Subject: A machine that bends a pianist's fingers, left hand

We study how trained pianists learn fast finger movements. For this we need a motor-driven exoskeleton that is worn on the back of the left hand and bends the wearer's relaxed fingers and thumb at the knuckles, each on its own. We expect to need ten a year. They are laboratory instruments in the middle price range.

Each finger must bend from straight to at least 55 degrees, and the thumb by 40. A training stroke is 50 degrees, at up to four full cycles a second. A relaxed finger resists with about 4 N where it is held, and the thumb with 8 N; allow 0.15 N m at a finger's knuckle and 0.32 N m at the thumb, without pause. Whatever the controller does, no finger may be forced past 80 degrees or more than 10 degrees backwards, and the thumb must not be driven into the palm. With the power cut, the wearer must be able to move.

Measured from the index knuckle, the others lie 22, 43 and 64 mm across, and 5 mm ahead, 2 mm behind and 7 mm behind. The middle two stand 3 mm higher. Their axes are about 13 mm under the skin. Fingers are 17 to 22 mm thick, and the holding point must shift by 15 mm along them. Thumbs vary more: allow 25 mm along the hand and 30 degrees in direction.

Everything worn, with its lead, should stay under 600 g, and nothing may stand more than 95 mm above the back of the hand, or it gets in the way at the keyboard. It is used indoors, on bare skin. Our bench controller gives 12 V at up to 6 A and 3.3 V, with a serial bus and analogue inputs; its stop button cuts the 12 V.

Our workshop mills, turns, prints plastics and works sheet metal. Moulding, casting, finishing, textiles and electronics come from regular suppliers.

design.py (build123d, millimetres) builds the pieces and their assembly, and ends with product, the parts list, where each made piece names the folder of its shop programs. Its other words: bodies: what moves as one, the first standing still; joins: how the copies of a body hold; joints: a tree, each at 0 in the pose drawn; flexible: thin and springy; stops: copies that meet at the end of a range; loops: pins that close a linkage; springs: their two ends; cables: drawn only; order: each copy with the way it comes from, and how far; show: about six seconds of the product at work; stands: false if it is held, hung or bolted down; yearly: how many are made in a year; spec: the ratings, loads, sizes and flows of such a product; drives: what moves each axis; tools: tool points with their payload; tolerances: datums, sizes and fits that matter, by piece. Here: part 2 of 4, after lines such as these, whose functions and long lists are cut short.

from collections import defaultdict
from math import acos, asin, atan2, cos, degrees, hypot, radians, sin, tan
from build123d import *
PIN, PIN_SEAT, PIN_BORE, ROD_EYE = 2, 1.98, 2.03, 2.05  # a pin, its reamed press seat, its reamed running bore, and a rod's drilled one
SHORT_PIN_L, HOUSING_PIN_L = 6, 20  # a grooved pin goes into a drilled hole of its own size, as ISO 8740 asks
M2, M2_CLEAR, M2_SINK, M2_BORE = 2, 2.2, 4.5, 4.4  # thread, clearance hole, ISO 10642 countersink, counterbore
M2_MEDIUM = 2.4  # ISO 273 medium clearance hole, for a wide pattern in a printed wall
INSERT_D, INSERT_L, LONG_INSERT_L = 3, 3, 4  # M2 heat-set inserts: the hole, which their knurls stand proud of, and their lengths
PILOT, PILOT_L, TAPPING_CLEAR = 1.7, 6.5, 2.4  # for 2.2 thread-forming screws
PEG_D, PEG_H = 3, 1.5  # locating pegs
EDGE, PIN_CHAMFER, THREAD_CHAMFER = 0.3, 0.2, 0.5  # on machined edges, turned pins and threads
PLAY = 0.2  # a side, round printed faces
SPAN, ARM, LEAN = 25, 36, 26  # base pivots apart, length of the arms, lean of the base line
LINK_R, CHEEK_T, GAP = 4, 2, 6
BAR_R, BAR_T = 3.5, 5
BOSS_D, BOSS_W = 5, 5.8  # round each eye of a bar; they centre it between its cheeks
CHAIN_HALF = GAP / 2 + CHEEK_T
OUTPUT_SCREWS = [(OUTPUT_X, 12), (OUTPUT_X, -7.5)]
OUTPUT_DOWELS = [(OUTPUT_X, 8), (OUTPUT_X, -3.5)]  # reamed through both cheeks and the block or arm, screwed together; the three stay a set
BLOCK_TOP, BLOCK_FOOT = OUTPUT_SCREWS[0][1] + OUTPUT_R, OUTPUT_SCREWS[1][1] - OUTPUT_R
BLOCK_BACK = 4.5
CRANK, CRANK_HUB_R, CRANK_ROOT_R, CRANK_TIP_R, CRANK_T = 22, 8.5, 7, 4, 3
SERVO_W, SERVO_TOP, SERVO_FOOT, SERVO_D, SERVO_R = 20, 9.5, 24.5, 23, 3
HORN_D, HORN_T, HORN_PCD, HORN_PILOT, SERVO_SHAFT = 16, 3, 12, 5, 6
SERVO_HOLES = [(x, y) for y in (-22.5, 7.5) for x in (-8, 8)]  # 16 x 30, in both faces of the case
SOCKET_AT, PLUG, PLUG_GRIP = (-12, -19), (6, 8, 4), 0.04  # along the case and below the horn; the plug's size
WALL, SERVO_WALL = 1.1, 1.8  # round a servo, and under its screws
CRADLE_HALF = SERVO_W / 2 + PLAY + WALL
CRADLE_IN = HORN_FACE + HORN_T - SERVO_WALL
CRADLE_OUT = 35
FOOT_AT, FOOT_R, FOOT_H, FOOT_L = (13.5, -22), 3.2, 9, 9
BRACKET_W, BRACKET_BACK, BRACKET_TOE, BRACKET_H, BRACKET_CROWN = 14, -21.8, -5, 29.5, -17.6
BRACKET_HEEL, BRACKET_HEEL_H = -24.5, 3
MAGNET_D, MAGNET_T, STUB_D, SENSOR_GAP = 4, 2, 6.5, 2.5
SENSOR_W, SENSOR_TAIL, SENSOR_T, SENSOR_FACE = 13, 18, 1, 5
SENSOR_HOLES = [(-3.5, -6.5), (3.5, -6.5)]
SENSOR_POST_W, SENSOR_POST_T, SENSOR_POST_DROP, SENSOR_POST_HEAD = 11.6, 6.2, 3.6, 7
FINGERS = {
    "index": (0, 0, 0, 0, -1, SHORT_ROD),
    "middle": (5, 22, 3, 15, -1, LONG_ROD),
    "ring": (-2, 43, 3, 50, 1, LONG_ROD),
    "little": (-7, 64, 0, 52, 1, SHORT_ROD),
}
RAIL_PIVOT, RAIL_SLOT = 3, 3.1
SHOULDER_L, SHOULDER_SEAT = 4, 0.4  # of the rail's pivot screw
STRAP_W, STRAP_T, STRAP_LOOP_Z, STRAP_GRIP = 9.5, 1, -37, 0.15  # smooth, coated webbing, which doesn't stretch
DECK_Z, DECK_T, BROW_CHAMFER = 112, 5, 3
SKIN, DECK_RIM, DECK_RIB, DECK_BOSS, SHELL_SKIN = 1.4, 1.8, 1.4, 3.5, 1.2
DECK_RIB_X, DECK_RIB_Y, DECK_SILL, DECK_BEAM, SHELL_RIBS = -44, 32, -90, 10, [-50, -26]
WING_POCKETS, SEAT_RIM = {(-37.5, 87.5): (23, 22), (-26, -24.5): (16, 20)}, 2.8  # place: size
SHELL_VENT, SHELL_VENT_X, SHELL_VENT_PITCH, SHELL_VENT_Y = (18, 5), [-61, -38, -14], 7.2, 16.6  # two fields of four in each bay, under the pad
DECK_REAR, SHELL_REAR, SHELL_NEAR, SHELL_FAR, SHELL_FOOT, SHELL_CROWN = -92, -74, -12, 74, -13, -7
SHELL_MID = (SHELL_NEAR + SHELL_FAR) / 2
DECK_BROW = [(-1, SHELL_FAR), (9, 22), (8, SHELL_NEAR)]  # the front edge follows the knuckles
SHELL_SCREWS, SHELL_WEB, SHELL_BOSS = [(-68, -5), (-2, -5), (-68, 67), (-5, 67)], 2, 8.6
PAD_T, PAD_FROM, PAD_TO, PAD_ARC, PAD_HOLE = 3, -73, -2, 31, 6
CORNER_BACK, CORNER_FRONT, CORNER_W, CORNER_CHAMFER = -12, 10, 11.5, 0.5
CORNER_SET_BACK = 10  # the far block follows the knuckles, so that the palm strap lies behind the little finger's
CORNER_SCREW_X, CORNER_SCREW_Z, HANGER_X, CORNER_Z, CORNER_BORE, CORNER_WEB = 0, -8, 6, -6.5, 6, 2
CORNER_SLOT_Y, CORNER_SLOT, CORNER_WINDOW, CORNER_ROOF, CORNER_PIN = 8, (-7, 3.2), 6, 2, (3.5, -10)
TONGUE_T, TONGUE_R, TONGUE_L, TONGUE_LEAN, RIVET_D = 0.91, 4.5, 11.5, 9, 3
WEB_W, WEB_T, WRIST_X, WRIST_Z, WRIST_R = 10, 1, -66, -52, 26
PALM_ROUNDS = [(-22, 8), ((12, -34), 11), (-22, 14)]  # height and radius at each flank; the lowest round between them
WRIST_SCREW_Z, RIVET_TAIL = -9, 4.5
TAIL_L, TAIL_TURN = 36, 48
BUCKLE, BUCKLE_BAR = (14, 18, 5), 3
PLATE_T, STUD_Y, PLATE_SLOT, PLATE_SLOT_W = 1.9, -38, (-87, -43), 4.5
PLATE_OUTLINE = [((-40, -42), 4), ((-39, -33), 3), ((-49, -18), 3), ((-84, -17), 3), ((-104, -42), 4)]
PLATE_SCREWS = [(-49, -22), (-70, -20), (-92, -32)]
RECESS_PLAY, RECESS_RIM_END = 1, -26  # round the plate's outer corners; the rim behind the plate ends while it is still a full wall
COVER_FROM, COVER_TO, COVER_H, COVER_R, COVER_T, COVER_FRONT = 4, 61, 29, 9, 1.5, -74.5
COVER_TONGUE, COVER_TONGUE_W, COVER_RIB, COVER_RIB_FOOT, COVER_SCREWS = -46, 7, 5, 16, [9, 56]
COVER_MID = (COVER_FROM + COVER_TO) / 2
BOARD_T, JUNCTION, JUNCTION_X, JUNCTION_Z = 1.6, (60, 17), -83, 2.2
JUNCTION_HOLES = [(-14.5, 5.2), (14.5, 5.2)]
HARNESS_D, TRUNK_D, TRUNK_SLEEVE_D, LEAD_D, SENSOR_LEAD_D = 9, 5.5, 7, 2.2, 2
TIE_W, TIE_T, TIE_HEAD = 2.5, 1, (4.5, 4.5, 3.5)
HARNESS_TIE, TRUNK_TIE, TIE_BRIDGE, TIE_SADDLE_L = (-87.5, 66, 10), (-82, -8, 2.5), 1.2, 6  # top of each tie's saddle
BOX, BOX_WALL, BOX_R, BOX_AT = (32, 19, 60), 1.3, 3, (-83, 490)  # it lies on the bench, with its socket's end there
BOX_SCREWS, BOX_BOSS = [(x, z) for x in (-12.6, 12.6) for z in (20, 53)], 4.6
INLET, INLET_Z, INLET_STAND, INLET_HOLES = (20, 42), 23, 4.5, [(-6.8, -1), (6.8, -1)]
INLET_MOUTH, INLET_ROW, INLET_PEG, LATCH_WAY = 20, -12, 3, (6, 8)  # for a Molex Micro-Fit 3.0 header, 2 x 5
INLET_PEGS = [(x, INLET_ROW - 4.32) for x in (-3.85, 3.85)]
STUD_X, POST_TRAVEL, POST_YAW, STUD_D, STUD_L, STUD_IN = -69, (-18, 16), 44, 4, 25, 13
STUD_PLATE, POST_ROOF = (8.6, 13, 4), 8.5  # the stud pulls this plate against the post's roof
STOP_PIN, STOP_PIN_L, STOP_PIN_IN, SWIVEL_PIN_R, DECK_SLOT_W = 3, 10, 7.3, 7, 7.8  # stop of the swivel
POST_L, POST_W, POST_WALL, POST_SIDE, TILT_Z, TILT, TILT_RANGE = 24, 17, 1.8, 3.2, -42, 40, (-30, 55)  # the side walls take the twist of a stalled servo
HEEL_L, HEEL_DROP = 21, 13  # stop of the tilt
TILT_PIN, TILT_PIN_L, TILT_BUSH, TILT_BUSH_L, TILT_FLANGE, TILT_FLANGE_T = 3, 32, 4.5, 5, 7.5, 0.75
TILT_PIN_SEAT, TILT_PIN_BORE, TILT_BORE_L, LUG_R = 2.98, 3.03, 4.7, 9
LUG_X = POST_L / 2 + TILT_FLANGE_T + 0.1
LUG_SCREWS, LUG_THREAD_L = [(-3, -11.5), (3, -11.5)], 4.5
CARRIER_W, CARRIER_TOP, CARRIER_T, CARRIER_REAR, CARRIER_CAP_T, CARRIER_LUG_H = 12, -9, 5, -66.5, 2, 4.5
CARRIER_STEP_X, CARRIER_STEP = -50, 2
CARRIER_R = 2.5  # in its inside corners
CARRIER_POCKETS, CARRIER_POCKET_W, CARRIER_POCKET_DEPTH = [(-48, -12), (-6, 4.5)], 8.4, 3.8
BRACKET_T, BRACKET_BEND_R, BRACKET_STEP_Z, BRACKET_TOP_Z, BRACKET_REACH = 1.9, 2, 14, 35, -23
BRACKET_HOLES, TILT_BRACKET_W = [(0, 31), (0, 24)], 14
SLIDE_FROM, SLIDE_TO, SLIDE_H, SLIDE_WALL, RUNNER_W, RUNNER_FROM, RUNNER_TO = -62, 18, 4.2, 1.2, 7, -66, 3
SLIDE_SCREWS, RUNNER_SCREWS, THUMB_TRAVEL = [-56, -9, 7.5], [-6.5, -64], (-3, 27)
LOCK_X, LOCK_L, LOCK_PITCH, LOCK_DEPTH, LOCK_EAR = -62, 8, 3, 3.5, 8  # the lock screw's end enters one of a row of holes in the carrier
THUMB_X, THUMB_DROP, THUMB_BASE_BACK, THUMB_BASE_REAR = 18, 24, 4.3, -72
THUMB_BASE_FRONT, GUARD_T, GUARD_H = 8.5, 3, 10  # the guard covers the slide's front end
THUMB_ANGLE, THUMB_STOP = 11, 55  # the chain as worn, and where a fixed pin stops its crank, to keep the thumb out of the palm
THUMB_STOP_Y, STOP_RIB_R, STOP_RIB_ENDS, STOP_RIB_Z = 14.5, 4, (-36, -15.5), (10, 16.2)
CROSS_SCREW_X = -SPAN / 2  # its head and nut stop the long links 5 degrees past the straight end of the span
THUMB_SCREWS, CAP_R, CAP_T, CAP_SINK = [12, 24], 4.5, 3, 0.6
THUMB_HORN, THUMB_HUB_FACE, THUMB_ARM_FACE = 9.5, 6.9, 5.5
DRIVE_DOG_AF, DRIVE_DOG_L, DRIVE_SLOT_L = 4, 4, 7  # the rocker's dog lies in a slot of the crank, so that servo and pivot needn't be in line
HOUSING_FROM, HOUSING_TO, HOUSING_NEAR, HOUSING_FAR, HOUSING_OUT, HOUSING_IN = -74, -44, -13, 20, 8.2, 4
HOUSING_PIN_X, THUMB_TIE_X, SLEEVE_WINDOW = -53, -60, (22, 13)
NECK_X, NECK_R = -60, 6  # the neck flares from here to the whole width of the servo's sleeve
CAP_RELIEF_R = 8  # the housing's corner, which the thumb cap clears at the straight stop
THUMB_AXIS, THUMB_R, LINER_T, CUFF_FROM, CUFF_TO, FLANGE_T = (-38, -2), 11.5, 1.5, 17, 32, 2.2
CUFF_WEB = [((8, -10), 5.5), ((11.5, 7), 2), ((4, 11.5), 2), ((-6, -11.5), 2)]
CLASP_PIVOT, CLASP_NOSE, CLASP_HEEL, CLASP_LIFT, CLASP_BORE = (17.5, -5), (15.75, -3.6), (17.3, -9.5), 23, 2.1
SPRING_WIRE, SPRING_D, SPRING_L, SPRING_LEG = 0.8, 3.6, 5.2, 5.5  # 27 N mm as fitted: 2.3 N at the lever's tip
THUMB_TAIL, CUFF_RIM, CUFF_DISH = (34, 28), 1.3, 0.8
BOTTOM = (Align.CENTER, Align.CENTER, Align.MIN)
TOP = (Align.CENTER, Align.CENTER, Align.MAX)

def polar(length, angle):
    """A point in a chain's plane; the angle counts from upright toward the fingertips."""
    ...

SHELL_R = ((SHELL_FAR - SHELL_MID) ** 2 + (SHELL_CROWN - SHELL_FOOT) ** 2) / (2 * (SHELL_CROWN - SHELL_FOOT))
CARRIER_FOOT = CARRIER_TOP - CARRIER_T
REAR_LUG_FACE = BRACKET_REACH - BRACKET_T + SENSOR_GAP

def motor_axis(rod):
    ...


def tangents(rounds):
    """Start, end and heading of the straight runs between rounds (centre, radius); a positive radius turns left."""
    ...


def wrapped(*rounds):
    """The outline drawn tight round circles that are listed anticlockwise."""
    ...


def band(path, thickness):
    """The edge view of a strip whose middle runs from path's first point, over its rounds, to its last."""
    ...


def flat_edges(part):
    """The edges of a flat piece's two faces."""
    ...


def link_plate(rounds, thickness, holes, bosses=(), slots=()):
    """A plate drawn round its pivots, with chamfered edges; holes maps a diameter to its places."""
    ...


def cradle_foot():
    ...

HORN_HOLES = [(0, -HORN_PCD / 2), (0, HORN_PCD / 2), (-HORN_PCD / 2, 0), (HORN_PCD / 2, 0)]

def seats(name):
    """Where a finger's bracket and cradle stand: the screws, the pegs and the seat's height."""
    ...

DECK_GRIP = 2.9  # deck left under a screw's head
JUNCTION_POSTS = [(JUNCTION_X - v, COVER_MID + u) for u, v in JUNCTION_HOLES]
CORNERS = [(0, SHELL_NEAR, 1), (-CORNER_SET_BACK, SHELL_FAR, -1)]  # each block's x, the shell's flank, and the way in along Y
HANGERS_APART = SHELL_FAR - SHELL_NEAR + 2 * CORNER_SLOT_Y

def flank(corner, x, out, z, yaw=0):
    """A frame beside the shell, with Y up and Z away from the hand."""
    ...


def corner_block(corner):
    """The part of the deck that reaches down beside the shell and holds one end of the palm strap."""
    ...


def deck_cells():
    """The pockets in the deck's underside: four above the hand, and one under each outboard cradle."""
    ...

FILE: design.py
def make_deck():
    (nose, nose_r), *_, (tail, tail_r) = PLATE_OUTLINE
    edge, blocks, foot = nose[1] - nose_r, [corner_block(corner) for corner in CORNERS], cradle_foot()
    recess = wrapped(*[(p, r + (RECESS_PLAY if p[1] < STUD_Y else PLAY)) for p, r in PLATE_OUTLINE])
    with BuildPart() as deck:
        with BuildSketch() as plan:
            with BuildLine():
                near, far = [(CORNER_BACK, SHELL_NEAR), (CORNER_BACK, SHELL_NEAR - CORNER_W)], [(-18, SHELL_FAR + CORNER_W), (-18, SHELL_FAR)]
                rounded = [(-17, -36.5), (nose[0] + 2, edge), (tail[0] - 7, edge), (DECK_REAR, -16), (DECK_REAR, 72), (-76, 79.5), (-52, 79.5), (-51, 100.5), (-24, 100.5)]
                Polyline(DECK_BROW[2], *near, *rounded, *far, DECK_BROW[0])
                ThreePointArc(*DECK_BROW)
            make_face()
            fillet([plan.vertices().sort_by_distance(corner)[0] for corner in rounded], tail_r)
        extrude(amount=-DECK_T)
        chamfer(deck.edges().group_by(Axis.Z)[-1].filter_by(lambda e: e.length > 2 and e.center().X > 5), BROW_CHAMFER)
        add(blocks)
        with BuildSketch(Plane.YZ):  # the shell goes in between the blocks, with play and a lead-in
            with Locations((SHELL_MID, 0)):
                half, lead = (SHELL_FAR - SHELL_NEAR + PLAY) / 2, CORNER_CHAMFER
                Polygon((-half, -DECK_T), (-half, SHELL_FOOT + lead), (-half - lead, SHELL_FOOT), (half + lead, SHELL_FOOT), (half, SHELL_FOOT + lead), (half, -DECK_T), align=None)
        extrude(amount=-SHELL_REAR, both=True, mode=Mode.SUBTRACT)
        extrude(Pos(0, 0, -DECK_T) * deck_cells(), amount=DECK_T - SKIN, dir=(0, 0, 1), mode=Mode.SUBTRACT)
        for name, (x, y, rise, _, side, rod) in FINGERS.items():
            screws, pegs, _ = seats(name)
            if rise:  # the middle knuckles stand higher, on the arch of the hand
                back = x + motor_axis(rod).X
                with BuildSketch():
                    with Locations((back, y + side * (CRADLE_OUT + CRADLE_IN) / 2)):  # hollow under the cradle
                        Rectangle(2 * CRADLE_HALF, CRADLE_OUT - CRADLE_IN)
                        RectangleRounded(2 * (CRADLE_HALF - SEAT_RIM), CRADLE_OUT - CRADLE_IN - 2 * SEAT_RIM, 2, mode=Mode.SUBTRACT)
                    with Locations((back, y + side * (CRADLE_IN - SENSOR_FACE) / 2)):
                        Rectangle(SENSOR_POST_W, CRADLE_IN + SENSOR_FACE)
                    with Locations(screws[-1], pegs[-2]):
                        Circle(FOOT_R)
                    with Locations((back, y)):
                        add(foot if side < 0 else foot.mirror(Plane.XZ))
                    with Locations((x + (BRACKET_HEEL + BRACKET_TOE) / 2, y)):
                        Rectangle(BRACKET_TOE - BRACKET_HEEL, BRACKET_W)
                extrude(amount=rise)
            with Locations(*[(u, v, rise) for u, v in pegs]):
                Cone(PEG_D / 2, PEG_D / 2 - PLAY, PEG_H, align=BOTTOM)
            with Locations(*[Location((u, v, rise - DECK_GRIP), (180, 0, 0)) for u, v in screws]):
                Cylinder(M2_CLEAR / 2, DECK_GRIP, align=TOP, mode=Mode.SUBTRACT)
                Cylinder(M2_BORE / 2, 2 * DECK_T, align=BOTTOM, mode=Mode.SUBTRACT)
        with BuildSketch():  # the thumb plate's recess runs out bluntly at both ends
            add(recess)
            with Locations((DECK_REAR, RECESS_RIM_END), (nose[0] + nose_r + RECESS_PLAY, nose[1])):
                Rectangle(DECK_REAR - tail[0] + 2 * tail_r, RECESS_RIM_END - edge, align=Align.MAX)
        extrude(amount=-PLATE_T, mode=Mode.SUBTRACT)
        with BuildSketch():  # the stud and the swivel's stop pin run in this slot
            rear, front = STUD_X + POST_TRAVEL[0] - STUD_D / 2, STUD_X + POST_TRAVEL[1] + SWIVEL_PIN_R + STOP_PIN / 2
            with Locations(((rear + front) / 2, STUD_Y)):
                SlotOverall(front - rear, DECK_SLOT_W)
            with Locations(*PLATE_SCREWS):
                Circle(INSERT_D / 2)
        extrude(amount=-DECK_T, mode=Mode.SUBTRACT)
        with Locations(*JUNCTION_POSTS):
            Cylinder(2.5, JUNCTION_Z, align=BOTTOM)
        with Locations(*[(x, y, JUNCTION_Z) for x, y in JUNCTION_POSTS]):
            Cylinder(PILOT / 2, 6, align=TOP, mode=Mode.SUBTRACT)
        with Locations(*SHELL_SCREWS):
            Cylinder(PILOT / 2, DECK_T, align=TOP, mode=Mode.SUBTRACT)
        with Locations(Plane.YZ.offset(DECK_REAR)), Locations(*[(y, -DECK_T / 2) for y in COVER_SCREWS]):
            Cylinder(PILOT / 2, PILOT_L, align=BOTTOM, mode=Mode.SUBTRACT)
        for (x, y, z), cable in ((HARNESS_TIE, HARNESS_D), (TRUNK_TIE, TRUNK_D)):  # a saddle for each cable tie
            with Locations((x, y)):
                Box(cable - 1, TIE_SADDLE_L, z, align=BOTTOM)
            with BuildSketch(Plane.XZ.offset(-y)):
                with Locations((x, z + (cable - TIE_BRIDGE) / 2)):
                    SlotOverall(cable + TIE_BRIDGE + 2 * (TIE_T + PLAY), cable + 2 * (TIE_T + PLAY), rotation=90)
                    SlotOverall(cable + TIE_BRIDGE, cable, rotation=90, mode=Mode.SUBTRACT)
            extrude(amount=TIE_W / 2 + PLAY, both=True, mode=Mode.SUBTRACT)
    return deck.part


def shell_plan():
    with BuildSketch() as plan:
        with BuildLine():
            Polyline(DECK_BROW[2], (SHELL_REAR, SHELL_NEAR), (SHELL_REAR, SHELL_FAR), DECK_BROW[0])
            ThreePointArc(*DECK_BROW)
        make_face()
    return plan.sketch


def shell_core():
    plan, width = shell_plan(), SHELL_FAR - SHELL_NEAR
    with BuildPart() as core:
        with BuildSketch(Plane.XY.offset(-DECK_T)):
            add(plan)
            offset(amount=-DECK_RIM)
            with Locations(*[(x, SHELL_NEAR if y < SHELL_MID else SHELL_FAR) for x, y in SHELL_SCREWS]):
                SlotCenterToCenter(2 * (SHELL_SCREWS[0][1] - SHELL_NEAR), SHELL_BOSS, rotation=90, mode=Mode.SUBTRACT)
            with Locations(*[(x + CORNER_SCREW_X, y) for x, y, _ in CORNERS]):
                SlotCenterToCenter(2 * PILOT_L - 2, 2 * PILOT + 2, rotation=90, mode=Mode.SUBTRACT)
            with Locations(*[(x, SHELL_MID) for x in SHELL_RIBS]):
                Rectangle(DECK_RIB, width, mode=Mode.SUBTRACT)
            with Locations((0, SHELL_MID)):  # the arch's crown bears on the deck
                Rectangle(-2 * SHELL_REAR, 4 * DECK_RIB, mode=Mode.SUBTRACT)
        extrude(amount=SHELL_FOOT + DECK_T)
        with Locations(Plane.YZ), Locations((SHELL_MID, SHELL_CROWN - SHELL_R)):
            Cylinder(SHELL_R + SHELL_SKIN, -2 * SHELL_REAR, mode=Mode.SUBTRACT)
    return core.part


def make_hand_shell():
    core = shell_core()
    with BuildPart() as shell:
        extrude(Pos(0, 0, -DECK_T) * shell_plan(), amount=-SHELL_FOOT - DECK_T, dir=(0, 0, -1))
        with BuildSketch(Plane.YZ):  # arched to the back of the hand
            with Locations((SHELL_MID, SHELL_CROWN - SHELL_R)):
                Circle(SHELL_R)
        extrude(amount=-2 * SHELL_REAR, both=True, mode=Mode.SUBTRACT)
        add(core, mode=Mode.SUBTRACT)
        with BuildSketch():
            with Locations(*[(x, SHELL_MID + s * SHELL_VENT_Y) for x in SHELL_VENT_X for s in (-1, 1)]), GridLocations(0, SHELL_VENT_PITCH, 1, 4):
                SlotOverall(*SHELL_VENT)
        extrude(amount=SHELL_FOOT, mode=Mode.SUBTRACT)
        with Locations(*[(x, y, -DECK_T - SHELL_WEB) for x, y in SHELL_SCREWS]):
            Cylinder(TAPPING_CLEAR / 2, SHELL_WEB, align=BOTTOM, mode=Mode.SUBTRACT)
            Cylinder(M2_BORE / 2 + PLAY, -SHELL_FOOT, align=TOP, mode=Mode.SUBTRACT)
        for corner in CORNERS:
            with Locations(flank(corner, corner[0] + CORNER_SCREW_X, 0, CORNER_SCREW_Z), flank(corner, WRIST_X, 0, WRIST_SCREW_Z)):
                Cylinder(PILOT / 2, PILOT_L, align=TOP, mode=Mode.SUBTRACT)
    return shell.part


def pad_path():
    radius, half = SHELL_R - PAD_T / 2, radians(PAD_ARC / 2)
    centre, lead = Vector(SHELL_MID, SHELL_CROWN - SHELL_R), 0.5
    ends = [centre + Vector(s * (radius * sin(half) + lead * cos(half)), radius * cos(half) - lead * sin(half)) for s in (1, -1)]
    return [(ends[0], 0), (centre, radius), (ends[1], 0)]


PAD_HOLES = [(x - (PAD_FROM + PAD_TO) / 2, degrees(asin((SHELL_MID - y) / (SHELL_R - PAD_T / 2)))) for x, y in SHELL_SCREWS]  # x, and angle on the arch


def make_hand_pad():
    with BuildPart() as pad:
        extrude(Plane.YZ * band(pad_path(), PAD_T), amount=(PAD_TO - PAD_FROM) / 2, both=True)
        with Locations(*[Location((x, SHELL_MID, SHELL_CROWN - SHELL_R), (angle, 0, 0)) for x, angle in PAD_HOLES]):  # ways to the shell's screws
            Cylinder(PAD_HOLE / 2, SHELL_R + PAD_T, align=BOTTOM, mode=Mode.SUBTRACT)
    return pad.part


def make_strap_tongue():
    with BuildPart() as tongue:
        extrude(wrapped(((0, 0), TONGUE_R - 1.5), ((0, -TONGUE_L), TONGUE_R)), amount=TONGUE_T / 2, both=True)
        Hole(TAPPING_CLEAR / 2)
        with Locations((0, -TONGUE_L)):
            Hole((RIVET_D + PLAY) / 2)
    return tongue.part


PALM_RIVET = Vector(0, CORNER_Z) - polar(TONGUE_L, TONGUE_LEAN)  # from the hangers' line, and from the deck's top
PALM_STAND_OFF = CORNER_SLOT_Y + (hypot(HANGERS_APART, CORNER_SET_BACK) - HANGERS_APART + TONGUE_T + WEB_T) / 2
WRIST_RIVET_Z = WRIST_SCREW_Z - TONGUE_L


def strap_paths(stand_off, rivet_z, buckle_run, free_end, near_round, *rounds):
    """A strap from the near tongue to the buckle, and a pull strap from the far tongue that runs through the buckle outside it."""
    near, far, top = SHELL_NEAR - stand_off, SHELL_FAR + stand_off, rivet_z + RIVET_TAIL
    (near_z, near_r), (far_z, far_r) = near_round, rounds[-1]
    bends = [((near + near_r, near_z), near_r), *rounds[:-1], ((far - WEB_T - far_r, far_z), far_r)]
    inner = [((near, top), 0), *bends, ((far - WEB_T, top), 0)]
    outer = [((near - WEB_T, top), 0), *[(centre, r + WEB_T) for centre, r in bends], ((far, top), 0)]
    (start, end, heading), (lap_start, lap_end, _) = tangents(inner)[buckle_run], tangents(outer)[1]
    buckle = (start + end) / 2
    strap = [*inner[:buckle_run + 1], (buckle - (end - start).normalized() * BUCKLE_BAR, 0)]
    pull_strap = [(lap_start + (lap_end - lap_start) * free_end, 0), *outer[2:]]
    return strap, pull_strap, Pos(0, buckle.X, buckle.Y) * Rot(heading, 0, 0) * Pos(0, 0, -WEB_T / 2)


PALM_PATH, PALM_PULL_PATH, PALM_BUCKLE = strap_paths(PALM_STAND_OFF, PALM_RIVET.Y, 2, 0.5, *PALM_ROUNDS)
WRIST_PATH, WRIST_PULL_PATH, WRIST_BUCKLE = strap_paths(TONGUE_T + WEB_T / 2, WRIST_RIVET_Z, 1, -0.4, *[(WRIST_Z + WRIST_R, WRIST_R)] * 2)


def webbing(path, rivet_z):
    with BuildPart() as strap:
        extrude(Plane.YZ * band(path, WEB_T), amount=WEB_W / 2, both=True)
        with Locations(Plane.XZ.offset(-SHELL_MID)), Locations((0, rivet_z)):
            Hole((RIVET_D + PLAY) / 2, depth=SHELL_FAR)
    return strap.part


def make_palm_strap():
    return webbing(PALM_PATH, PALM_RIVET.Y)


def make_palm_pull_strap():
    return webbing(PALM_PULL_PATH, PALM_RIVET.Y)


def make_wrist_strap():
    return webbing(WRIST_PATH, WRIST_RIVET_Z)


def make_wrist_pull_strap():
    return webbing(WRIST_PULL_PATH, WRIST_RIVET_Z)


def make_palm_tail():
    """The pull tab that tightens the palm strap."""
    with BuildPart() as tail:
        with BuildSketch():
            with Locations((0, TAIL_L / 2 - 4)):
                RectangleRounded(WEB_W, TAIL_L, 1.5)
        extrude(amount=WEB_T / 2, both=True)
    return tail.part


def make_thumb_plate():
    with BuildPart() as plate:
        extrude(wrapped(*PLATE_OUTLINE), amount=-PLATE_T)
        with BuildSketch():
            with Locations((sum(PLATE_SLOT) / 2, STUD_Y)):
                SlotCenterToCenter(PLATE_SLOT[1] - PLATE_SLOT[0], PLATE_SLOT_W)
        extrude(amount=-PLATE_T, mode=Mode.SUBTRACT)
        with Locations(*PLATE_SCREWS):
            CounterSinkHole(M2_CLEAR / 2, M2_SINK / 2, counter_sink_angle=90)
    return plate.part


def make_cable_cover():
    wall, roof, width = DECK_REAR - COVER_T / 2, COVER_H - COVER_T / 2, COVER_TO - COVER_FROM
    path = [((wall, -DECK_T), 0), ((wall + COVER_R, roof - COVER_R), -COVER_R), ((COVER_TONGUE, roof), 0)]
    with BuildPart() as cover:
        extrude(Plane.XZ.offset(-COVER_MID) * band(path, COVER_T), amount=width / 2, both=True)
        with BuildSketch(Plane.XY.offset(-DECK_T)) as plan:
            with Locations((COVER_FRONT, COVER_MID)):
                Rectangle(2 * (COVER_FRONT - wall), width, align=(Align.MAX, Align.CENTER))
                Rectangle(COVER_TONGUE - COVER_FRONT, COVER_TONGUE_W, align=(Align.MIN, Align.CENTER))
            fillet(plan.vertices().group_by(Axis.X)[1], 5)
            fillet(plan.vertices().group_by(Axis.X)[-1], 3)
        extrude(amount=COVER_H + DECK_T, mode=Mode.INTERSECT)
        with BuildSketch(Plane.XZ.offset(-COVER_MID)) as rib:  # under the tongue and round the bend
            Polygon((wall, roof), (wall, COVER_RIB_FOOT), (COVER_FRONT - 4, roof - COVER_RIB), (COVER_FRONT + 8, roof - COVER_RIB), (COVER_TONGUE - 2, roof), align=None)
            fillet(rib.vertices().sort_by_distance((wall, roof))[0], COVER_R)
        extrude(amount=COVER_T / 2 + PLAY, both=True)
        with Locations(Plane.YZ.offset(DECK_REAR)), Locations(*[(y, -DECK_T / 2) for y in COVER_SCREWS]):
            Cylinder(TAPPING_CLEAR / 2, COVER_T, align=TOP, mode=Mode.SUBTRACT)
    return cover.part


def bare_board(size, holes, pegs=()):
    with BuildPart() as board:
        with BuildSketch():
            Rectangle(*size)
            with Locations(*holes):
                Circle(TAPPING_CLEAR / 2, mode=Mode.SUBTRACT)
            for peg in pegs:
                with Locations(peg):
                    Circle(INLET_PEG / 2, mode=Mode.SUBTRACT)
        extrude(amount=BOARD_T)
    return board.part


def make_junction_board():
    return bare_board(JUNCTION, JUNCTION_HOLES)


def make_inlet_board():
    return bare_board(INLET, INLET_HOLES, INLET_PEGS)


BOX_DEPTH, INLET_Y = BOX[1] - BOX_WALL, BOX[1] - BOX_WALL - INLET_STAND
HARNESS_Y = BOX_WALL + PLAY + TIE_T + HARNESS_D / 2


def make_end_box():
    """Stands on z = 0, open toward -y; y = 0 is the outside of its lid."""
    middle = Plane.XZ.offset(-BOX_WALL).shift_origin((0, BOX_WALL, BOX[2] / 2))
    with BuildPart() as box:
        with BuildSketch(middle):
            RectangleRounded(BOX[0], BOX[2], BOX_R)
        extrude(amount=-BOX_DEPTH)
        chamfer(box.edges().group_by(Axis.Y)[-1], 1)
        with BuildSketch(middle):
            RectangleRounded(BOX[0] - 2 * BOX_WALL, BOX[2] - 2 * BOX_WALL, BOX_R - BOX_WALL)
            with Locations(*[(x + x / abs(x), z - BOX[2] / 2) for x, z in BOX_SCREWS]):
                SlotCenterToCenter(2, BOX_BOSS, mode=Mode.SUBTRACT)
        extrude(amount=BOX_WALL - BOX_DEPTH, mode=Mode.SUBTRACT)
        with Locations(Plane.XZ.offset(-BOX_WALL)), Locations(*BOX_SCREWS):
            Cylinder(PILOT / 2, PILOT_L, align=TOP, mode=Mode.SUBTRACT)
        with Locations(Plane.XZ.offset(-INLET_Y)), Locations(*[(x, INLET_Z + z) for x, z in INLET_HOLES]):
            Cylinder(2.5, INLET_STAND, align=TOP)
            Cylinder(PILOT / 2, INLET_STAND + 0.9, align=TOP, mode=Mode.SUBTRACT)
        with Locations((0, INLET_Y + BOARD_T, 0)):  # mouth for the bench lead's plug, which overhangs the board
            Box(INLET_MOUTH, INLET_Y + BOARD_T, BOX_WALL, align=(Align.CENTER, Align.MAX, Align.MIN), mode=Mode.SUBTRACT)
        with BuildSketch(Plane.XY.offset(BOX[2])):  # the harness is laid into this notch, and the lid closes it
            SlotCenterToCenter(2 * HARNESS_Y, HARNESS_D + 2 * PLAY, rotation=90)
        extrude(amount=-BOX_WALL, mode=Mode.SUBTRACT)
    return box.part


def make_box_lid():
    with BuildPart() as lid:
        with BuildSketch(Plane.XZ):
            with Locations((0, BOX[2] / 2)):
                RectangleRounded(BOX[0], BOX[2], BOX_R)
        extrude(amount=-BOX_WALL)
        chamfer(lid.edges().group_by(Axis.Y)[0], 0.8)
        with Locations(Plane.XZ), Locations(*BOX_SCREWS):
            Hole(TAPPING_CLEAR / 2)
        with BuildSketch(Plane.XZ):  # way for the latch of the bench lead's plug
            RectangleRounded(LATCH_WAY[0], 2 * LATCH_WAY[1], 1)
        extrude(amount=-BOX_WALL, mode=Mode.SUBTRACT)
    return lid.part


# ================================================================ thumb outrigger: the origin is on the tilt axis, under the stud
POST_TOP = -DECK_T - TILT_Z
SWIVEL_PIN = Vector(SWIVEL_PIN_R, 0).rotate(Axis.Z, -POST_YAW)


def make_thumb_post():
    with BuildPart() as post:
        with BuildSketch(Plane.YZ):
            Circle(POST_W / 2)
            Rectangle(POST_W, POST_TOP, align=(Align.CENTER, Align.MIN))
        extrude(amount=POST_L / 2, both=True)
        fillet(post.edges().filter_by(lambda e: abs(e.center().X) > POST_L / 2 - 0.01 and e.center().Z < POST_TOP - 0.01), 1.2)
        with BuildSketch(Plane.YZ):  # the carrier meets this heel at one end of its tilt, and the post's flank at the other
            Rectangle(POST_W / 2, HEEL_DROP, align=(Align.MIN, Align.MAX))
            with Locations(Rot(0, 0, -TILT - TILT_RANGE[0]) * Pos(CARRIER_W / 2, PLAY - POST_W / 2)):
                Rectangle(CARRIER_W, HEEL_DROP, align=Align.MAX, mode=Mode.SUBTRACT)
        extrude(amount=HEEL_L / 2, both=True)
        with BuildSketch(Plane.XZ.offset(POST_W / 2 - POST_WALL)) as core:  # cored from the hand's side
            left, right, low, step, high = POST_SIDE - POST_L / 2, POST_L / 2 - POST_SIDE, POST_W / 2, BRACKET_HOLES[1][1] - 3, POST_TOP - POST_ROOF
            Polygon((left, low), (right, low), (right, high), (PILOT_L + 1 - POST_L / 2, high), (PILOT_L + 1 - POST_L / 2, step), (left, step), align=None)
            fillet(core.vertices().filter_by(lambda v: v.Y < high or v.X > 0), 1.5)
        extrude(amount=-POST_W, mode=Mode.SUBTRACT)
        with BuildSketch(Plane.XY.offset(POST_W / 2)):  # hollow between the bushes
            with Locations((0, POST_WALL - POST_W / 2)):
                RectangleRounded(POST_L - 2 * TILT_BUSH_L, 11, 1.5, align=(Align.CENTER, Align.MIN))
        extrude(amount=-POST_W / 2 - TILT_PIN, mode=Mode.SUBTRACT)
        with Locations(Plane.YZ):
            Hole(TILT_BUSH / 2)
        with Locations((0, 0, POST_TOP)):
            Cylinder(STUD_D / 2 + PLAY, POST_ROOF, align=TOP, mode=Mode.SUBTRACT)
            with Locations(SWIVEL_PIN):
                Cylinder(STOP_PIN / 2, STOP_PIN_IN, align=TOP, mode=Mode.SUBTRACT)
        with Locations(Plane.YZ.offset(-POST_L / 2)), Locations(*BRACKET_HOLES):
            Cylinder(PILOT / 2, PILOT_L, align=BOTTOM, mode=Mode.SUBTRACT)
    return post.part


def make_stud_plate():
    with BuildPart() as plate:
        with BuildSketch():
            RectangleRounded(*STUD_PLATE[:2], 1)
        extrude(amount=-STUD_PLATE[2])
        chamfer(flat_edges(plate), EDGE)
        Hole(STUD_D / 2)
    return plate.part


def tilt_bracket_path():
    bend, upper, lower = BRACKET_BEND_R + BRACKET_T / 2, -POST_L / 2 - BRACKET_T / 2, BRACKET_REACH - BRACKET_T / 2
    return [((upper, BRACKET_TOP_Z), 0), ((upper - bend, BRACKET_STEP_Z + bend), -bend), ((lower + bend, BRACKET_STEP_Z - bend), bend), ((lower, SENSOR_POST_DROP), 0)]


def make_sensor_bracket():
    with BuildPart() as bracket:
        extrude(Plane.XZ * band(tilt_bracket_path(), BRACKET_T), amount=TILT_BRACKET_W / 2, both=True)
        with Locations(Plane.YZ):
            with Locations(*BRACKET_HOLES):
                Hole(TAPPING_CLEAR / 2, depth=-BRACKET_REACH)
            with Locations(*[(y, -z) for y, z in SENSOR_HOLES]):
                Hole(M2 / 2, depth=-2 * BRACKET_REACH)
    return bracket.part


LUG_OUTLINE = [((0, 0), LUG_R), *[((y * 7 / 6, z), CARRIER_T / 2) for y, z in LUG_SCREWS]]


def make_tilt_lug():
    return link_plate(LUG_OUTLINE, CHEEK_T, {TILT_PIN_SEAT: [(0, 0)], M2_CLEAR: LUG_SCREWS})


LOCK_HOLES = [(THUMB_X + LOCK_X + step, CARRIER_T / 2 - CARRIER_TOP) for step in range(THUMB_TRAVEL[0], THUMB_TRAVEL[1] + 1, LOCK_PITCH)]


def carrier_side():
    """The beam with its rear lug and the slide's end cap; Y points from the tilt axis to the slide."""
    top, foot, cap = -CARRIER_TOP, -CARRIER_FOOT, CARRIER_REAR + CARRIER_CAP_T
    inside = [(cap, foot), (CARRIER_STEP_X - CARRIER_STEP, top + CARRIER_STEP), (REAR_LUG_FACE, top), (-LUG_X, top)]
    with BuildSketch() as side:
        Polygon((LUG_X, top), (LUG_X, foot), inside[0], (cap, foot + SLIDE_H), (CARRIER_REAR, foot + SLIDE_H), (CARRIER_REAR, top + CARRIER_STEP), inside[1],
                (CARRIER_STEP_X, top), inside[2], (REAR_LUG_FACE, -CARRIER_LUG_H), (-LUG_X, -CARRIER_LUG_H), inside[3], align=None)
        fillet([side.vertices().sort_by_distance(corner)[0] for corner in inside], CARRIER_R)
    return side.face()


def carrier_pockets():
    with BuildSketch(Plane.XZ.offset(CARRIER_FOOT)) as pockets:
        for rear, front in CARRIER_POCKETS:
            with Locations(((rear + front) / 2, 0)):
                RectangleRounded(front - rear, CARRIER_POCKET_W, CARRIER_R)
    return pockets.sketch


def make_slide_carrier():
    with BuildPart() as carrier:
        extrude(carrier_side(), amount=CARRIER_W / 2, both=True)
        chamfer(flat_edges(carrier), EDGE)
        extrude(carrier_pockets(), amount=CARRIER_POCKET_DEPTH, mode=Mode.SUBTRACT)
        with Locations(Plane.XY.offset(CARRIER_W / 2)), Locations(*LOCK_HOLES):
            Cylinder(M2_CLEAR / 2, LOCK_DEPTH, align=TOP, mode=Mode.SUBTRACT)
        with Locations(Plane.YZ.offset(REAR_LUG_FACE)):
            Cylinder((MAGNET_D + PLAY) / 2, MAGNET_T, align=BOTTOM, mode=Mode.SUBTRACT)
        with Locations(Plane.YZ.offset(-LUG_X)):
            Cylinder(TILT_PIN_BORE / 2, TILT_BORE_L, align=TOP, mode=Mode.SUBTRACT)
        with Locations(Plane.YZ.offset(LUG_X)), Locations(*[(-down, across) for across, down in LUG_SCREWS]):
            Cylinder(M2 / 2, LUG_THREAD_L, align=TOP, mode=Mode.SUBTRACT)
        with Locations(Plane.XZ.offset(CARRIER_FOOT)), Locations(*[(x, 0) for x in SLIDE_SCREWS]):
            Cylinder(M2 / 2, CARRIER_T, align=BOTTOM, mode=Mode.SUBTRACT)
    return carrier.part


# ================================================================ thumb chain: X along the slide, Y outward, Z to the motor's side
THUMB_EYES = [(0, 0), (-SPAN, 0)]


def make_thumb_base():
    with BuildPart() as base:
        with BuildSketch() as outline:
            with Locations((THUMB_BASE_REAR, -THUMB_BASE_BACK)):
                Rectangle(THUMB_BASE_FRONT - THUMB_BASE_REAR, THUMB_BASE_BACK + BAR_R, align=Align.MIN)
            with Locations((THUMB_BASE_FRONT, 0)):
                Rectangle(GUARD_T, GUARD_H, align=Align.MAX)
            inside = outline.vertices().sort_by_distance((THUMB_BASE_FRONT - GUARD_T, -THUMB_BASE_BACK))
            fillet(inside[1:], 1)
            fillet(outline.vertices().sort_by_distance(inside[0])[0], THUMB_BASE_FRONT - GUARD_T - RUNNER_TO)
        extrude(amount=BAR_T / 2, both=True)
        chamfer(flat_edges(base), EDGE)
        with Locations(*THUMB_EYES):
            Cylinder(BOSS_D / 2, BOSS_W)
            Hole(PIN_BORE / 2)
        with Locations((HOUSING_PIN_X, 0)):
            Hole(PIN / 2)
        with Locations((CROSS_SCREW_X, 0)):
            Hole(M2_CLEAR / 2)
        with Locations(Plane.XZ), Locations(*[(x, 0) for x in RUNNER_SCREWS]):
            Hole(M2_CLEAR / 2)
    return base.part


LOCK_Y = LOCK_HOLES[0][1] - THUMB_DROP
LOCK_WALL = (CARRIER_W / 2 + 0.5, CARRIER_W / 2 + 5)
THUMB_TIE_SIZE = (HOUSING_IN + HOUSING_OUT, -HOUSING_NEAR - TIE_T - 5.2)


def stop_seat(angle):
    """Where the stop pin stands, for the thumb's crank to meet it at that angle of the chain."""
    lean = radians(angle + LEAN - 90)
    return -SPAN + (CAP_R + STOP_PIN / 2) / cos(lean) + THUMB_STOP_Y * tan(lean), THUMB_STOP_Y


STOP_SEAT = stop_seat(THUMB_STOP)


def make_thumb_housing():
    """Straddles the thumb's base link, and holds the servo in line with the rear pivot."""
    case_face = THUMB_HORN + HORN_T
    with BuildPart() as housing:
        with Locations((HOUSING_FROM, -HOUSING_IN, HOUSING_NEAR)):
            Box(HOUSING_TO - HOUSING_FROM, HOUSING_IN + HOUSING_OUT, CHAIN_HALF - HOUSING_NEAR - 1, align=Align.MIN)
        *corners, under_cap = housing.edges().filter_by(Axis.Z).sort_by(Axis((0, 0, 0), (1, 1, 0)))
        fillet(corners, 4)
        fillet(under_cap, CAP_RELIEF_R)
        fillet(housing.edges().group_by(Axis.Z)[0], 1)
        with BuildSketch(Plane.XY.offset(CHAIN_HALF - 1)):
            with Locations((HOUSING_FROM, -HOUSING_IN)):
                RectangleRounded(-SPAN - SERVO_FOOT - 1 - HOUSING_FROM, HOUSING_IN + HOUSING_OUT, 4, align=Align.MIN)
        extrude(amount=HOUSING_FAR - CHAIN_HALF + 1)
        with BuildSketch(Plane.XY.offset(case_face - PLAY - WALL)) as sleeve_side:
            with Locations((-SPAN + SERVO_TOP + WALL, 0)):
                Rectangle(SERVO_TOP + SERVO_FOOT + WALL + PLAY + 2, 2 * CRADLE_HALF, align=(Align.MAX, Align.CENTER))
            fillet(sleeve_side.vertices().group_by(Axis.X)[0], SERVO_R + WALL)
        extrude(amount=WALL + PLAY + SERVO_D + SERVO_WALL)
        sleeve_corners = [(edge.arc_center, edge.radius) for edge in sleeve_side.sketch_local.edges().filter_by(GeomType.CIRCLE).sort_by(Axis.Y)]
        neck = wrapped(((NECK_X, (HOUSING_OUT - HOUSING_IN) / 2), NECK_R), *sleeve_corners)
        extrude(Pos(0, 0, HOUSING_FAR) * neck, amount=HOUSING_FAR - LOCK_WALL[1], dir=(0, 0, -1))
        rib = wrapped(*[((x, CRADLE_HALF), WALL - PLAY) for x in STOP_RIB_ENDS], (STOP_SEAT, STOP_RIB_R))
        extrude(Pos(0, 0, STOP_RIB_Z[0]) * rib, amount=STOP_RIB_Z[1] - STOP_RIB_Z[0], dir=(0, 0, 1))
        with BuildSketch(Plane.XY.offset(LOCK_WALL[0])):  # ear for the slide's lock screw
            with Locations((LOCK_X, (LOCK_Y - 1) / 2)):
                SlotCenterToCenter(-LOCK_Y - 1, LOCK_EAR, rotation=90)
        extrude(amount=LOCK_WALL[1] - LOCK_WALL[0])
        with BuildSketch(Plane.XY.offset(case_face - PLAY)):
            with Locations((-SPAN - SERVO_FOOT - PLAY, 0)):
                RectangleRounded(2 * SERVO_FOOT, SERVO_W + 2 * PLAY, SERVO_R, align=(Align.MIN, Align.CENTER))
        extrude(amount=SERVO_D + PLAY, mode=Mode.SUBTRACT)
        with BuildSketch(Plane.XY.offset(case_face)):
            with Locations((-SPAN / 2, 0)):
                SlotCenterToCenter(SPAN, HORN_D + 4 * PLAY)
        extrude(amount=-WALL - PLAY, mode=Mode.SUBTRACT)
        with Locations(*[(y - SPAN, x, case_face + SERVO_D) for x, y in SERVO_HOLES]):
            Cylinder(M2_MEDIUM / 2, SERVO_WALL, align=BOTTOM, mode=Mode.SUBTRACT)
        servo_middle = Vector((SERVO_TOP - SERVO_FOOT) / 2 - SPAN, 0, case_face + SERVO_D / 2)
        with BuildSketch(Plane(servo_middle), Plane.XZ.shift_origin(servo_middle)):  # air for the servo's case
            RectangleRounded(*SLEEVE_WINDOW, 3)
        extrude(amount=SERVO_D, mode=Mode.SUBTRACT)
        with Locations((SOCKET_AT[0] - SPAN, CRADLE_HALF, THUMB_HORN - SOCKET_AT[1])):  # window for the plug
            Box(PLUG[1] + 1, 4 * WALL, PLUG[2] + 1, mode=Mode.SUBTRACT)
        with Locations((THUMB_BASE_REAR - PLAY, BAR_R)):
            Box(-THUMB_BASE_REAR, 4 * BAR_R, BAR_T + PLAY, align=(Align.MIN, Align.MAX, Align.CENTER), mode=Mode.SUBTRACT)
        with Locations((HOUSING_FROM + 4, -CRADLE_HALF, HOUSING_FAR - 1.5)):  # cored from the carrier's side
            Box(17, CRADLE_HALF + HOUSING_OUT - 1.5, HOUSING_FAR - LOCK_WALL[1] - 2.5, align=(Align.MIN, Align.MIN, Align.MAX), mode=Mode.SUBTRACT)
        with Locations((HOUSING_FROM + 3, -HOUSING_IN, HOUSING_NEAR + 1.5)):
            Box(7.5, HOUSING_IN + HOUSING_OUT - 1.5, 7.5, align=Align.MIN, mode=Mode.SUBTRACT)
        with Locations(Plane.XY.offset(STOP_RIB_Z[1])), Locations(STOP_SEAT):
            Cylinder(STOP_PIN / 2, STOP_RIB_Z[1] - STOP_RIB_Z[0], align=TOP, mode=Mode.SUBTRACT)
        with Locations((HOUSING_PIN_X, 0, HOUSING_NEAR)):
            Cylinder(PIN / 2, HOUSING_PIN_L + 1, align=BOTTOM, mode=Mode.SUBTRACT)
        with Locations(Plane.XZ), Locations((RUNNER_SCREWS[1], 0)):
            Hole(M2_CLEAR / 2)
        with Locations((LOCK_X, LOCK_Y, LOCK_WALL[0])):
            Cylinder(INSERT_D / 2, LOCK_WALL[1] - LOCK_WALL[0], align=BOTTOM, mode=Mode.SUBTRACT)
        for z, width in ((-PLAY, TIE_HEAD[1]), (TIE_T + THUMB_TIE_SIZE[1], TIE_W)):  # groove and tunnel for the cable tie
            with Locations((THUMB_TIE_X, 0, HOUSING_NEAR + z)):
                Box(width + 2 * PLAY, 4 * HOUSING_OUT, TIE_T + PLAY, align=BOTTOM, mode=Mode.SUBTRACT)
    return housing.part


def make_thumb_cap():
    with BuildPart() as cap:
        extrude(wrapped(((0, 0), CAP_R), ((0, ARM), CAP_R)), amount=CAP_T)
        fillet(cap.edges().group_by(Axis.Z)[-1], 0.8)
        with Locations(*[(0, y, CAP_T) for y in THUMB_SCREWS]):
            CounterBoreHole(M2_CLEAR / 2, 2, CAP_SINK)
    return cap.part


def make_thumb_crank():
    """Stands on the horn's face, like the finger cranks, and clear of the rocker, which it takes along by a slot."""
    with BuildPart() as crank:
        extrude(wrapped(((0, 0), CAP_R), ((0, ARM), CAP_R)), amount=THUMB_HORN - THUMB_ARM_FACE)
        Cylinder(CRANK_HUB_R, THUMB_HORN - THUMB_HUB_FACE, align=BOTTOM)
        Cylinder((HORN_PILOT + PLAY) / 2, 1 + PLAY, align=BOTTOM, mode=Mode.SUBTRACT)
        with Locations(*HORN_HOLES):
            Hole(M2_CLEAR / 2)
        with Locations(*[(x, y, THUMB_HORN - THUMB_HUB_FACE) for x, y in HORN_HOLES]):
            Cylinder(2, CAP_T, align=BOTTOM, mode=Mode.SUBTRACT)
        with BuildSketch():
            with Locations((0, THUMB_SCREWS[1])):
                SlotOverall(DRIVE_SLOT_L, DRIVE_DOG_AF + PLAY, rotation=90)
        extrude(amount=THUMB_HORN, mode=Mode.SUBTRACT)
    return crank.part


CUFF_SECTION = Plane.YZ.shift_origin((0, *THUMB_AXIS))
CUFF_MID, CUFF_INNER = (CUFF_FROM + CUFF_TO) / 2, CUFF_TO - CUFF_FROM - 2 * FLANGE_T

SPRING_PEG = (CLASP_PIVOT[0] + SPRING_D / 2 - SPRING_WIRE / 2 - 0.9, CLASP_PIVOT[1] - SPRING_LEG + 1)


def make_thumb_arm():
    """Reaches from between the output cheeks to the thumb's saddle."""
    root, toe = CUFF_FROM + FLANGE_T, THUMB_AXIS[0] + THUMB_R + 0.5
    crown, cheek, chin, tip = CUFF_WEB
    flange = wrapped((crown[0], crown[1] + 2.8), (SPRING_PEG, 1.8), (CLASP_PIVOT, 2.8), (cheek[0], 3), (chin[0], 3.5), (tip[0], 4.5))
    with BuildPart() as arm:
        with BuildSketch() as side:
            Polygon((BLOCK_BACK, BLOCK_TOP), (BLOCK_BACK, BLOCK_FOOT), (11, toe), (root, toe), (root, -16), (11, BLOCK_TOP - 2), (9.5, BLOCK_TOP), align=None)
        extrude(amount=GAP / 2, both=True)
        with BuildSketch(Plane.XY.offset(-GAP / 2)):  # the dished flank
            Polygon((12.5, -1), (12.5, -9), (8.5, -13), (12.2, toe + 1.5), (CUFF_FROM, toe + 1.5), (CUFF_FROM, -15), align=None)
        extrude(amount=1.2, mode=Mode.SUBTRACT)
        extrude(CUFF_SECTION.offset(CUFF_FROM) * wrapped(*CUFF_WEB), amount=CUFF_TO - CUFF_FROM)
        for x in (CUFF_FROM, CUFF_TO - FLANGE_T):
            extrude(CUFF_SECTION.offset(x) * flange, amount=FLANGE_T)
        with BuildSketch(CUFF_SECTION.offset(CUFF_TO)):  # the saddle's front is dished
            add(flange)
            Circle(THUMB_R, mode=Mode.SUBTRACT)
            offset(amount=-CUFF_RIM)
            with Locations(CLASP_PIVOT):
                Circle(PIN / 2 + 2 * CUFF_RIM, mode=Mode.SUBTRACT)
        extrude(amount=-CUFF_DISH, mode=Mode.SUBTRACT)
        with Locations(CUFF_SECTION.offset(root)), Locations(SPRING_PEG):
            Cylinder(1, 2 * SPRING_WIRE, align=BOTTOM)
        with BuildSketch(CUFF_SECTION.offset(CUFF_FROM)):
            Circle(THUMB_R)
            with Locations(CLASP_PIVOT):
                Circle(PIN / 2)
        extrude(amount=CUFF_TO - CUFF_FROM, mode=Mode.SUBTRACT)
        with Locations(*OUTPUT_DOWELS):
            Hole(PIN_SEAT / 2)
        with Locations(*OUTPUT_SCREWS):
            Hole(M2_CLEAR / 2)
    return arm.part


def thumb_strap_path():
    """Glued on the saddle's chin, round the thumb, over the crown and under the clasp."""
    crown, cheek, chin, tip = [(p, r + STRAP_T / 2) for p, r in CUFF_WEB]
    start, end, _ = tangents([cheek, chin])[0]
    flare = 14
    return [(start, 0), chin, ((0, 0), THUMB_R - 1), tip, crown, ((crown[0][0] + crown[1] + flare, 5), -flare), (THUMB_TAIL, 0)]


THUMB_STRAP_W = CUFF_INNER - 3 * PLAY


def make_thumb_strap():
    path = thumb_strap_path()
    _, end, heading = tangents(path)[-1]
    along = Vector(0, cos(radians(heading)), sin(radians(heading)))
    with BuildPart() as strap:
        extrude(Plane.YZ * band(path, STRAP_T), amount=THUMB_STRAP_W / 2, both=True)
        with BuildSketch(Plane(Vector(0, end.X, end.Y) - along * THUMB_STRAP_W / 2, along, along.cross(Vector(1, 0, 0)))):
            Rectangle(THUMB_STRAP_W, 2 * THUMB_STRAP_W, align=(Align.MIN, Align.CENTER))
            Circle(THUMB_STRAP_W / 2, mode=Mode.SUBTRACT)
        extrude(amount=STRAP_T, both=True, mode=Mode.SUBTRACT)
    return strap.part


def liner_path():
    radius, lead = THUMB_R - LINER_T / 2, 0.3
    ends = [Vector(radius, s * lead).rotate(Axis.Z, a) for a, s in ((-105, -1), (55, 1))]
    return [(ends[0], 0), ((0, 0), radius), (ends[1], 0)]


def make_thumb_liner():
    with BuildPart() as liner:
        extrude(Plane.YZ * band(liner_path(), LINER_T), amount=(CUFF_TO - CUFF_FROM) / 2, both=True)
    return liner.part


def make_clasp():
    """Lies across z = 0 on its pivot; its nose bears on the thumb strap at 24 degrees, so that a pull on the strap locks it."""
    nose, heel = Vector(CLASP_NOSE) - Vector(CLASP_PIVOT), Vector(CLASP_HEEL) - Vector(CLASP_PIVOT)
    with BuildPart() as clasp:
        extrude(wrapped((heel, 1), ((0, 0), 2.4), ((1.2, 12), 1), (nose, 1.4)), amount=THUMB_STRAP_W / 2, both=True)
        with BuildSketch(Plane.XY.offset(-THUMB_STRAP_W / 2)):  # room for the spring and its leg
            with Locations((0, 2.4)):
                Rectangle(10, 10, align=(Align.CENTER, Align.MAX))
            with Locations(((SPRING_D - SPRING_WIRE) / 2 + 0.1, 0)):
                Rectangle(3, SPRING_LEG + 1, align=Align.MIN)
        extrude(amount=SPRING_L + 2 * PLAY, mode=Mode.SUBTRACT)
        Hole(CLASP_BORE / 2)
    return clasp.part


# ================================================================ bought parts
def make_servo_case():  # z = 0 is the horn's face
    with BuildPart() as case:
        with BuildSketch(Plane.XY.offset(-HORN_T)):
            with Locations((0, (SERVO_TOP - SERVO_FOOT) / 2)):
                RectangleRounded(SERVO_W, SERVO_TOP + SERVO_FOOT, SERVO_R)
        extrude(amount=-SERVO_D)
        with Locations((0, 0, -HORN_T)):
            Hole(SERVO_SHAFT / 2 + 0.02, depth=8)
        with Locations((0, 0, -HORN_T), (0, 0, -HORN_T - SERVO_D)), Locations(*SERVO_HOLES):
            Hole(M2 / 2, depth=5)
        with Locations(*[(s * SERVO_W / 2, *SOCKET_AT) for s in (-1, 1)]):
            Box(2 * (PLUG[0] - 2), *[side - PLUG_GRIP for side in PLUG[1:]], mode=Mode.SUBTRACT)
    return case.part


def make_servo_output():
    with BuildPart() as output:
        Cylinder(HORN_D / 2, HORN_T - 0.1, align=TOP)
        Cylinder(SERVO_SHAFT / 2, HORN_T + 7.9, align=TOP)
        Cylinder(HORN_PILOT / 2, 1, align=BOTTOM)
        with Locations(*HORN_HOLES):
            Hole(M2 / 2)
    return output.part


def make_servo_plug():
    with BuildPart() as plug:
        Box(*PLUG)
    return plug.part


def cross_screw(d, length, head_d, head_h, point=0.2):
    with BuildPart() as screw:
        Cylinder(head_d / 2, head_h, align=BOTTOM)
        fillet(screw.edges().sort_by(Axis.Z)[-1], head_h / 2)
        with BuildSketch(Plane.XZ):
            Polygon((0, 0), (0, -length), (max(d / 2 - point, 0.2), -length), (d / 2, point - length), (d / 2, 0), align=None)
        revolve(axis=Axis.Z)
        with BuildSketch(Plane.XY.offset(head_h)):
            with PolarLocations(0, 2, angular_range=180):
                Rectangle(0.8 * d, 0.22 * d)
        extrude(amount=-0.4 * d, mode=Mode.SUBTRACT)
    return screw.part


def pan_screw(length):  # ISO 7045 M2
    return cross_screw(M2, length, 4, 1.6)


def low_screw(length):
    return cross_screw(M2, length, 3.5, 0.6)


def tapping_screw(length):
    return cross_screw(2.2, length, 4.2, 1.83, point=1.76)


def cap_screw(d, length, head_d, key):  # ISO 4762
    with BuildPart() as screw:
        Cylinder(head_d / 2, d, align=BOTTOM)
        Cylinder(d / 2, length, align=TOP)
        with BuildSketch(Plane.XY.offset(d)):
            RegularPolygon(key / 2, 6, major_radius=False)
        extrude(amount=-0.55 * d, mode=Mode.SUBTRACT)
    return screw.part


def sunk_screw(length, head_d):
    with BuildPart() as screw:
        Cone(M2 / 2, head_d / 2, (head_d - M2) / 2, align=TOP)
        Cylinder(M2 / 2, length, align=TOP)
        with BuildSketch():
            with PolarLocations(0, 2, angular_range=180):
                Rectangle(1.7, 0.45)
        extrude(amount=-0.9, mode=Mode.SUBTRACT)
    return screw.part


def make_rail_screw():
    with BuildPart() as screw:
        Cylinder(3, 1.5, align=BOTTOM)
        with Locations((0, 0, 1.5)):
            Box(6, 0.6, 0.8, align=TOP, mode=Mode.SUBTRACT)
        Cylinder(RAIL_PIVOT / 2 - 0.02, SHOULDER_L, align=TOP)
        Cylinder(M2 / 2, SHOULDER_L + 4, align=TOP)
    return screw.part


def dowel(d, length):  # a grooved pin is drawn plain
    with BuildPart() as pin:
        Cylinder(d / 2, length, align=BOTTOM)
        chamfer(flat_edges(pin), d / 10)
    return pin.part


def sleeve(outside, bore, length, align=BOTTOM):
    with BuildPart() as ring:
        Cylinder(outside / 2, length, align=align)
        Hole(bore / 2)
    return ring.part


def flanged_sleeve(outside, bore, length, flange, flange_t):
    with BuildPart() as ring:
        Cylinder(flange / 2, flange_t, align=BOTTOM)
        Cylinder(outside / 2, length, align=TOP)
        Hole(bore / 2)
    return ring.part


def rod(d, length, align=BOTTOM):
    with BuildPart() as bar:
        Cylinder(d / 2, length, align=align)
    return bar.part


def e_clip(groove, outside, thickness):  # DIN 6799
    with BuildPart() as clip:
        with BuildSketch():
            Circle(outside / 2)
            Circle(groove / 2, mode=Mode.SUBTRACT)
            Rectangle(outside, 0.85 * groove, align=(Align.MIN, Align.CENTER), mode=Mode.SUBTRACT)
        extrude(amount=thickness)
    return clip.part


def hexagon(across_flats, bore, length):
    with BuildPart() as nut:
        with BuildSketch():
            RegularPolygon(across_flats / 2, 6, major_radius=False)
        extrude(amount=length)
        Hole(bore / 2)
    return nut.part


def make_wing_nut():  # DIN 315 M4
    with BuildPart() as nut:
        Cone(4, 3.2, 5.2, align=BOTTOM)
        for s in (-1, 1):
            extrude(Plane.XZ * wrapped(((s * 2.5, 2.5), 1.2), ((s * 7.4, 7.8), 2.6)), amount=0.8, both=True)
        Hole(STUD_D / 2)
    return nut.part


def make_rivet():
    grip, head_r, head_h, dome = 2, 2.6, 1.8, 2.8
    with BuildPart() as rivet:
        with BuildSketch(Plane.XZ):
            with BuildLine():
                Polyline((0, head_h), (0, -grip - head_h))
                RadiusArc((0, -grip - head_h), (head_r, -grip), -dome)
                Polyline((head_r, -grip), (RIVET_D / 2, -grip), (RIVET_D / 2, 0), (head_r, 0))
                RadiusArc((head_r, 0), (0, head_h), -dome)
            make_face()
        revolve(axis=Axis.Z)
    return rivet.part


def make_buckle():
    with BuildPart() as buckle:
        with BuildSketch():
            RectangleRounded(*BUCKLE[:2], 2)
            with GridLocations(0, 7, 1, 2):
                Rectangle(WEB_W, 4, mode=Mode.SUBTRACT)
        extrude(amount=BUCKLE[2] / 2, both=True)
        with Locations((0, 0, -WEB_T / 2)):  # the pull strap's way, under the cam
            Box(WEB_W + PLAY, BUCKLE[1], WEB_T - 0.1, mode=Mode.SUBTRACT)
        with Locations((0, -BUCKLE_BAR, 0)):  # the fixed strap's way
            Box(WEB_W + PLAY, BUCKLE[1], 2 * WEB_T - 0.1, align=(Align.CENTER, Align.MAX, Align.CENTER), mode=Mode.SUBTRACT)
    return buckle.part


def cable_tie(width, height, radius):
    """Drawn closed round a section of that size, in XY, with its head on top."""
    with BuildPart() as tie:
        with BuildSketch():
            RectangleRounded(width + 2 * TIE_T, height + 2 * TIE_T, radius + TIE_T)
            RectangleRounded(width, height, radius, mode=Mode.SUBTRACT)
        extrude(amount=TIE_W / 2, both=True)
        with Locations((0, height / 2 + PLAY)):
            Box(TIE_HEAD[0], TIE_HEAD[2], TIE_HEAD[1], align=(Align.CENTER, Align.MIN, Align.CENTER))
    return tie.part


RUNNER_FOOT = THUMB_BASE_BACK - THUMB_DROP - CARRIER_FOOT  # below the slide's back
RUNNER_STOP_X = THUMB_X + RUNNER_FROM + 5


def make_slide_channel():  # z = 0 is its back
    with BuildPart() as channel:
        with BuildSketch(Plane.YZ.offset(SLIDE_FROM)):
            Rectangle(CARRIER_W, SLIDE_H, align=(Align.CENTER, Align.MAX))
            with Locations((0, -SLIDE_WALL)):
                Rectangle(RUNNER_W + 0.1, SLIDE_H, align=(Align.CENTER, Align.MAX), mode=Mode.SUBTRACT)
            with GridLocations(RUNNER_W, 0, 2, 1), Locations((0, -2.7)):
                Circle(1.03, mode=Mode.SUBTRACT)
        extrude(amount=SLIDE_TO - SLIDE_FROM)
        with BuildSketch():
            with Locations((RUNNER_STOP_X + sum(THUMB_TRAVEL) / 2, 0)):
                SlotCenterToCenter(THUMB_TRAVEL[1] - THUMB_TRAVEL[0], 2.1)
        extrude(amount=-SLIDE_WALL, mode=Mode.SUBTRACT)
        with Locations(*[Location((x, 0, -SLIDE_WALL), (180, 0, 0)) for x in SLIDE_SCREWS]):
            Hole(M2_CLEAR / 2)
    return channel.part


def make_slide_runner():
    length = RUNNER_TO - RUNNER_FROM
    with BuildPart() as runner:
        with BuildSketch(Plane.YZ.offset(THUMB_X + RUNNER_FROM)):
            with Locations((0, RUNNER_FOOT)):
                Rectangle(RUNNER_W, -RUNNER_FOOT - SLIDE_WALL - 0.7, align=(Align.CENTER, Align.MIN))
            with GridLocations(RUNNER_W, 0, 2, 1), Locations((0, -2.7)):
                Circle(1)
        extrude(amount=length)
        with Locations((RUNNER_STOP_X, 0, -PLAY)):
            Cylinder(1, 2, align=TOP)
        with Locations(*[(THUMB_X + x, 0) for x in RUNNER_SCREWS]):
            Hole(M2 / 2)
        with Locations(*[(x, 0) for x in SLIDE_SCREWS[1:]]):  # ways for a driver
            Hole(1.9)
    return runner.part


def make_clasp_spring():
    with BuildPart() as spring:
        add(sleeve(SPRING_D + SPRING_WIRE, SPRING_D - SPRING_WIRE, SPRING_L))
        for z, way in ((SPRING_WIRE / 2, 90), (SPRING_L - SPRING_WIRE / 2, -90)):
            with Locations(Location((SPRING_D / 2, 0, z), (way, 0, 0))):
                Cylinder(SPRING_WIRE / 2 - 0.01, SPRING_LEG, align=BOTTOM)
    return spring.part


# ================================================================ putting it together
places, bodies, joins = defaultdict(list), defaultdict(list), []
joints, loops, stops, drives, tools, order = [], [], [], [], [], []
X, Y, Z = (1, 0, 0), (0, 1, 0), (0, 0, 1)
BACK, NEAR, DOWN = (-1, 0, 0), (0, -1, 0), (0, 0, -1)
DECK = Pos(0, 0, DECK_Z)
FORWARD, REARWARD, SECTION = Rot(0, 90, 0), Rot(0, -90, 0), Plane.YZ.location


def at(frame, *point):
    return list((frame * Pos(*point)).position)


def way(frame, direction):
    return list((frame * Pos(direction)).position - frame.position)
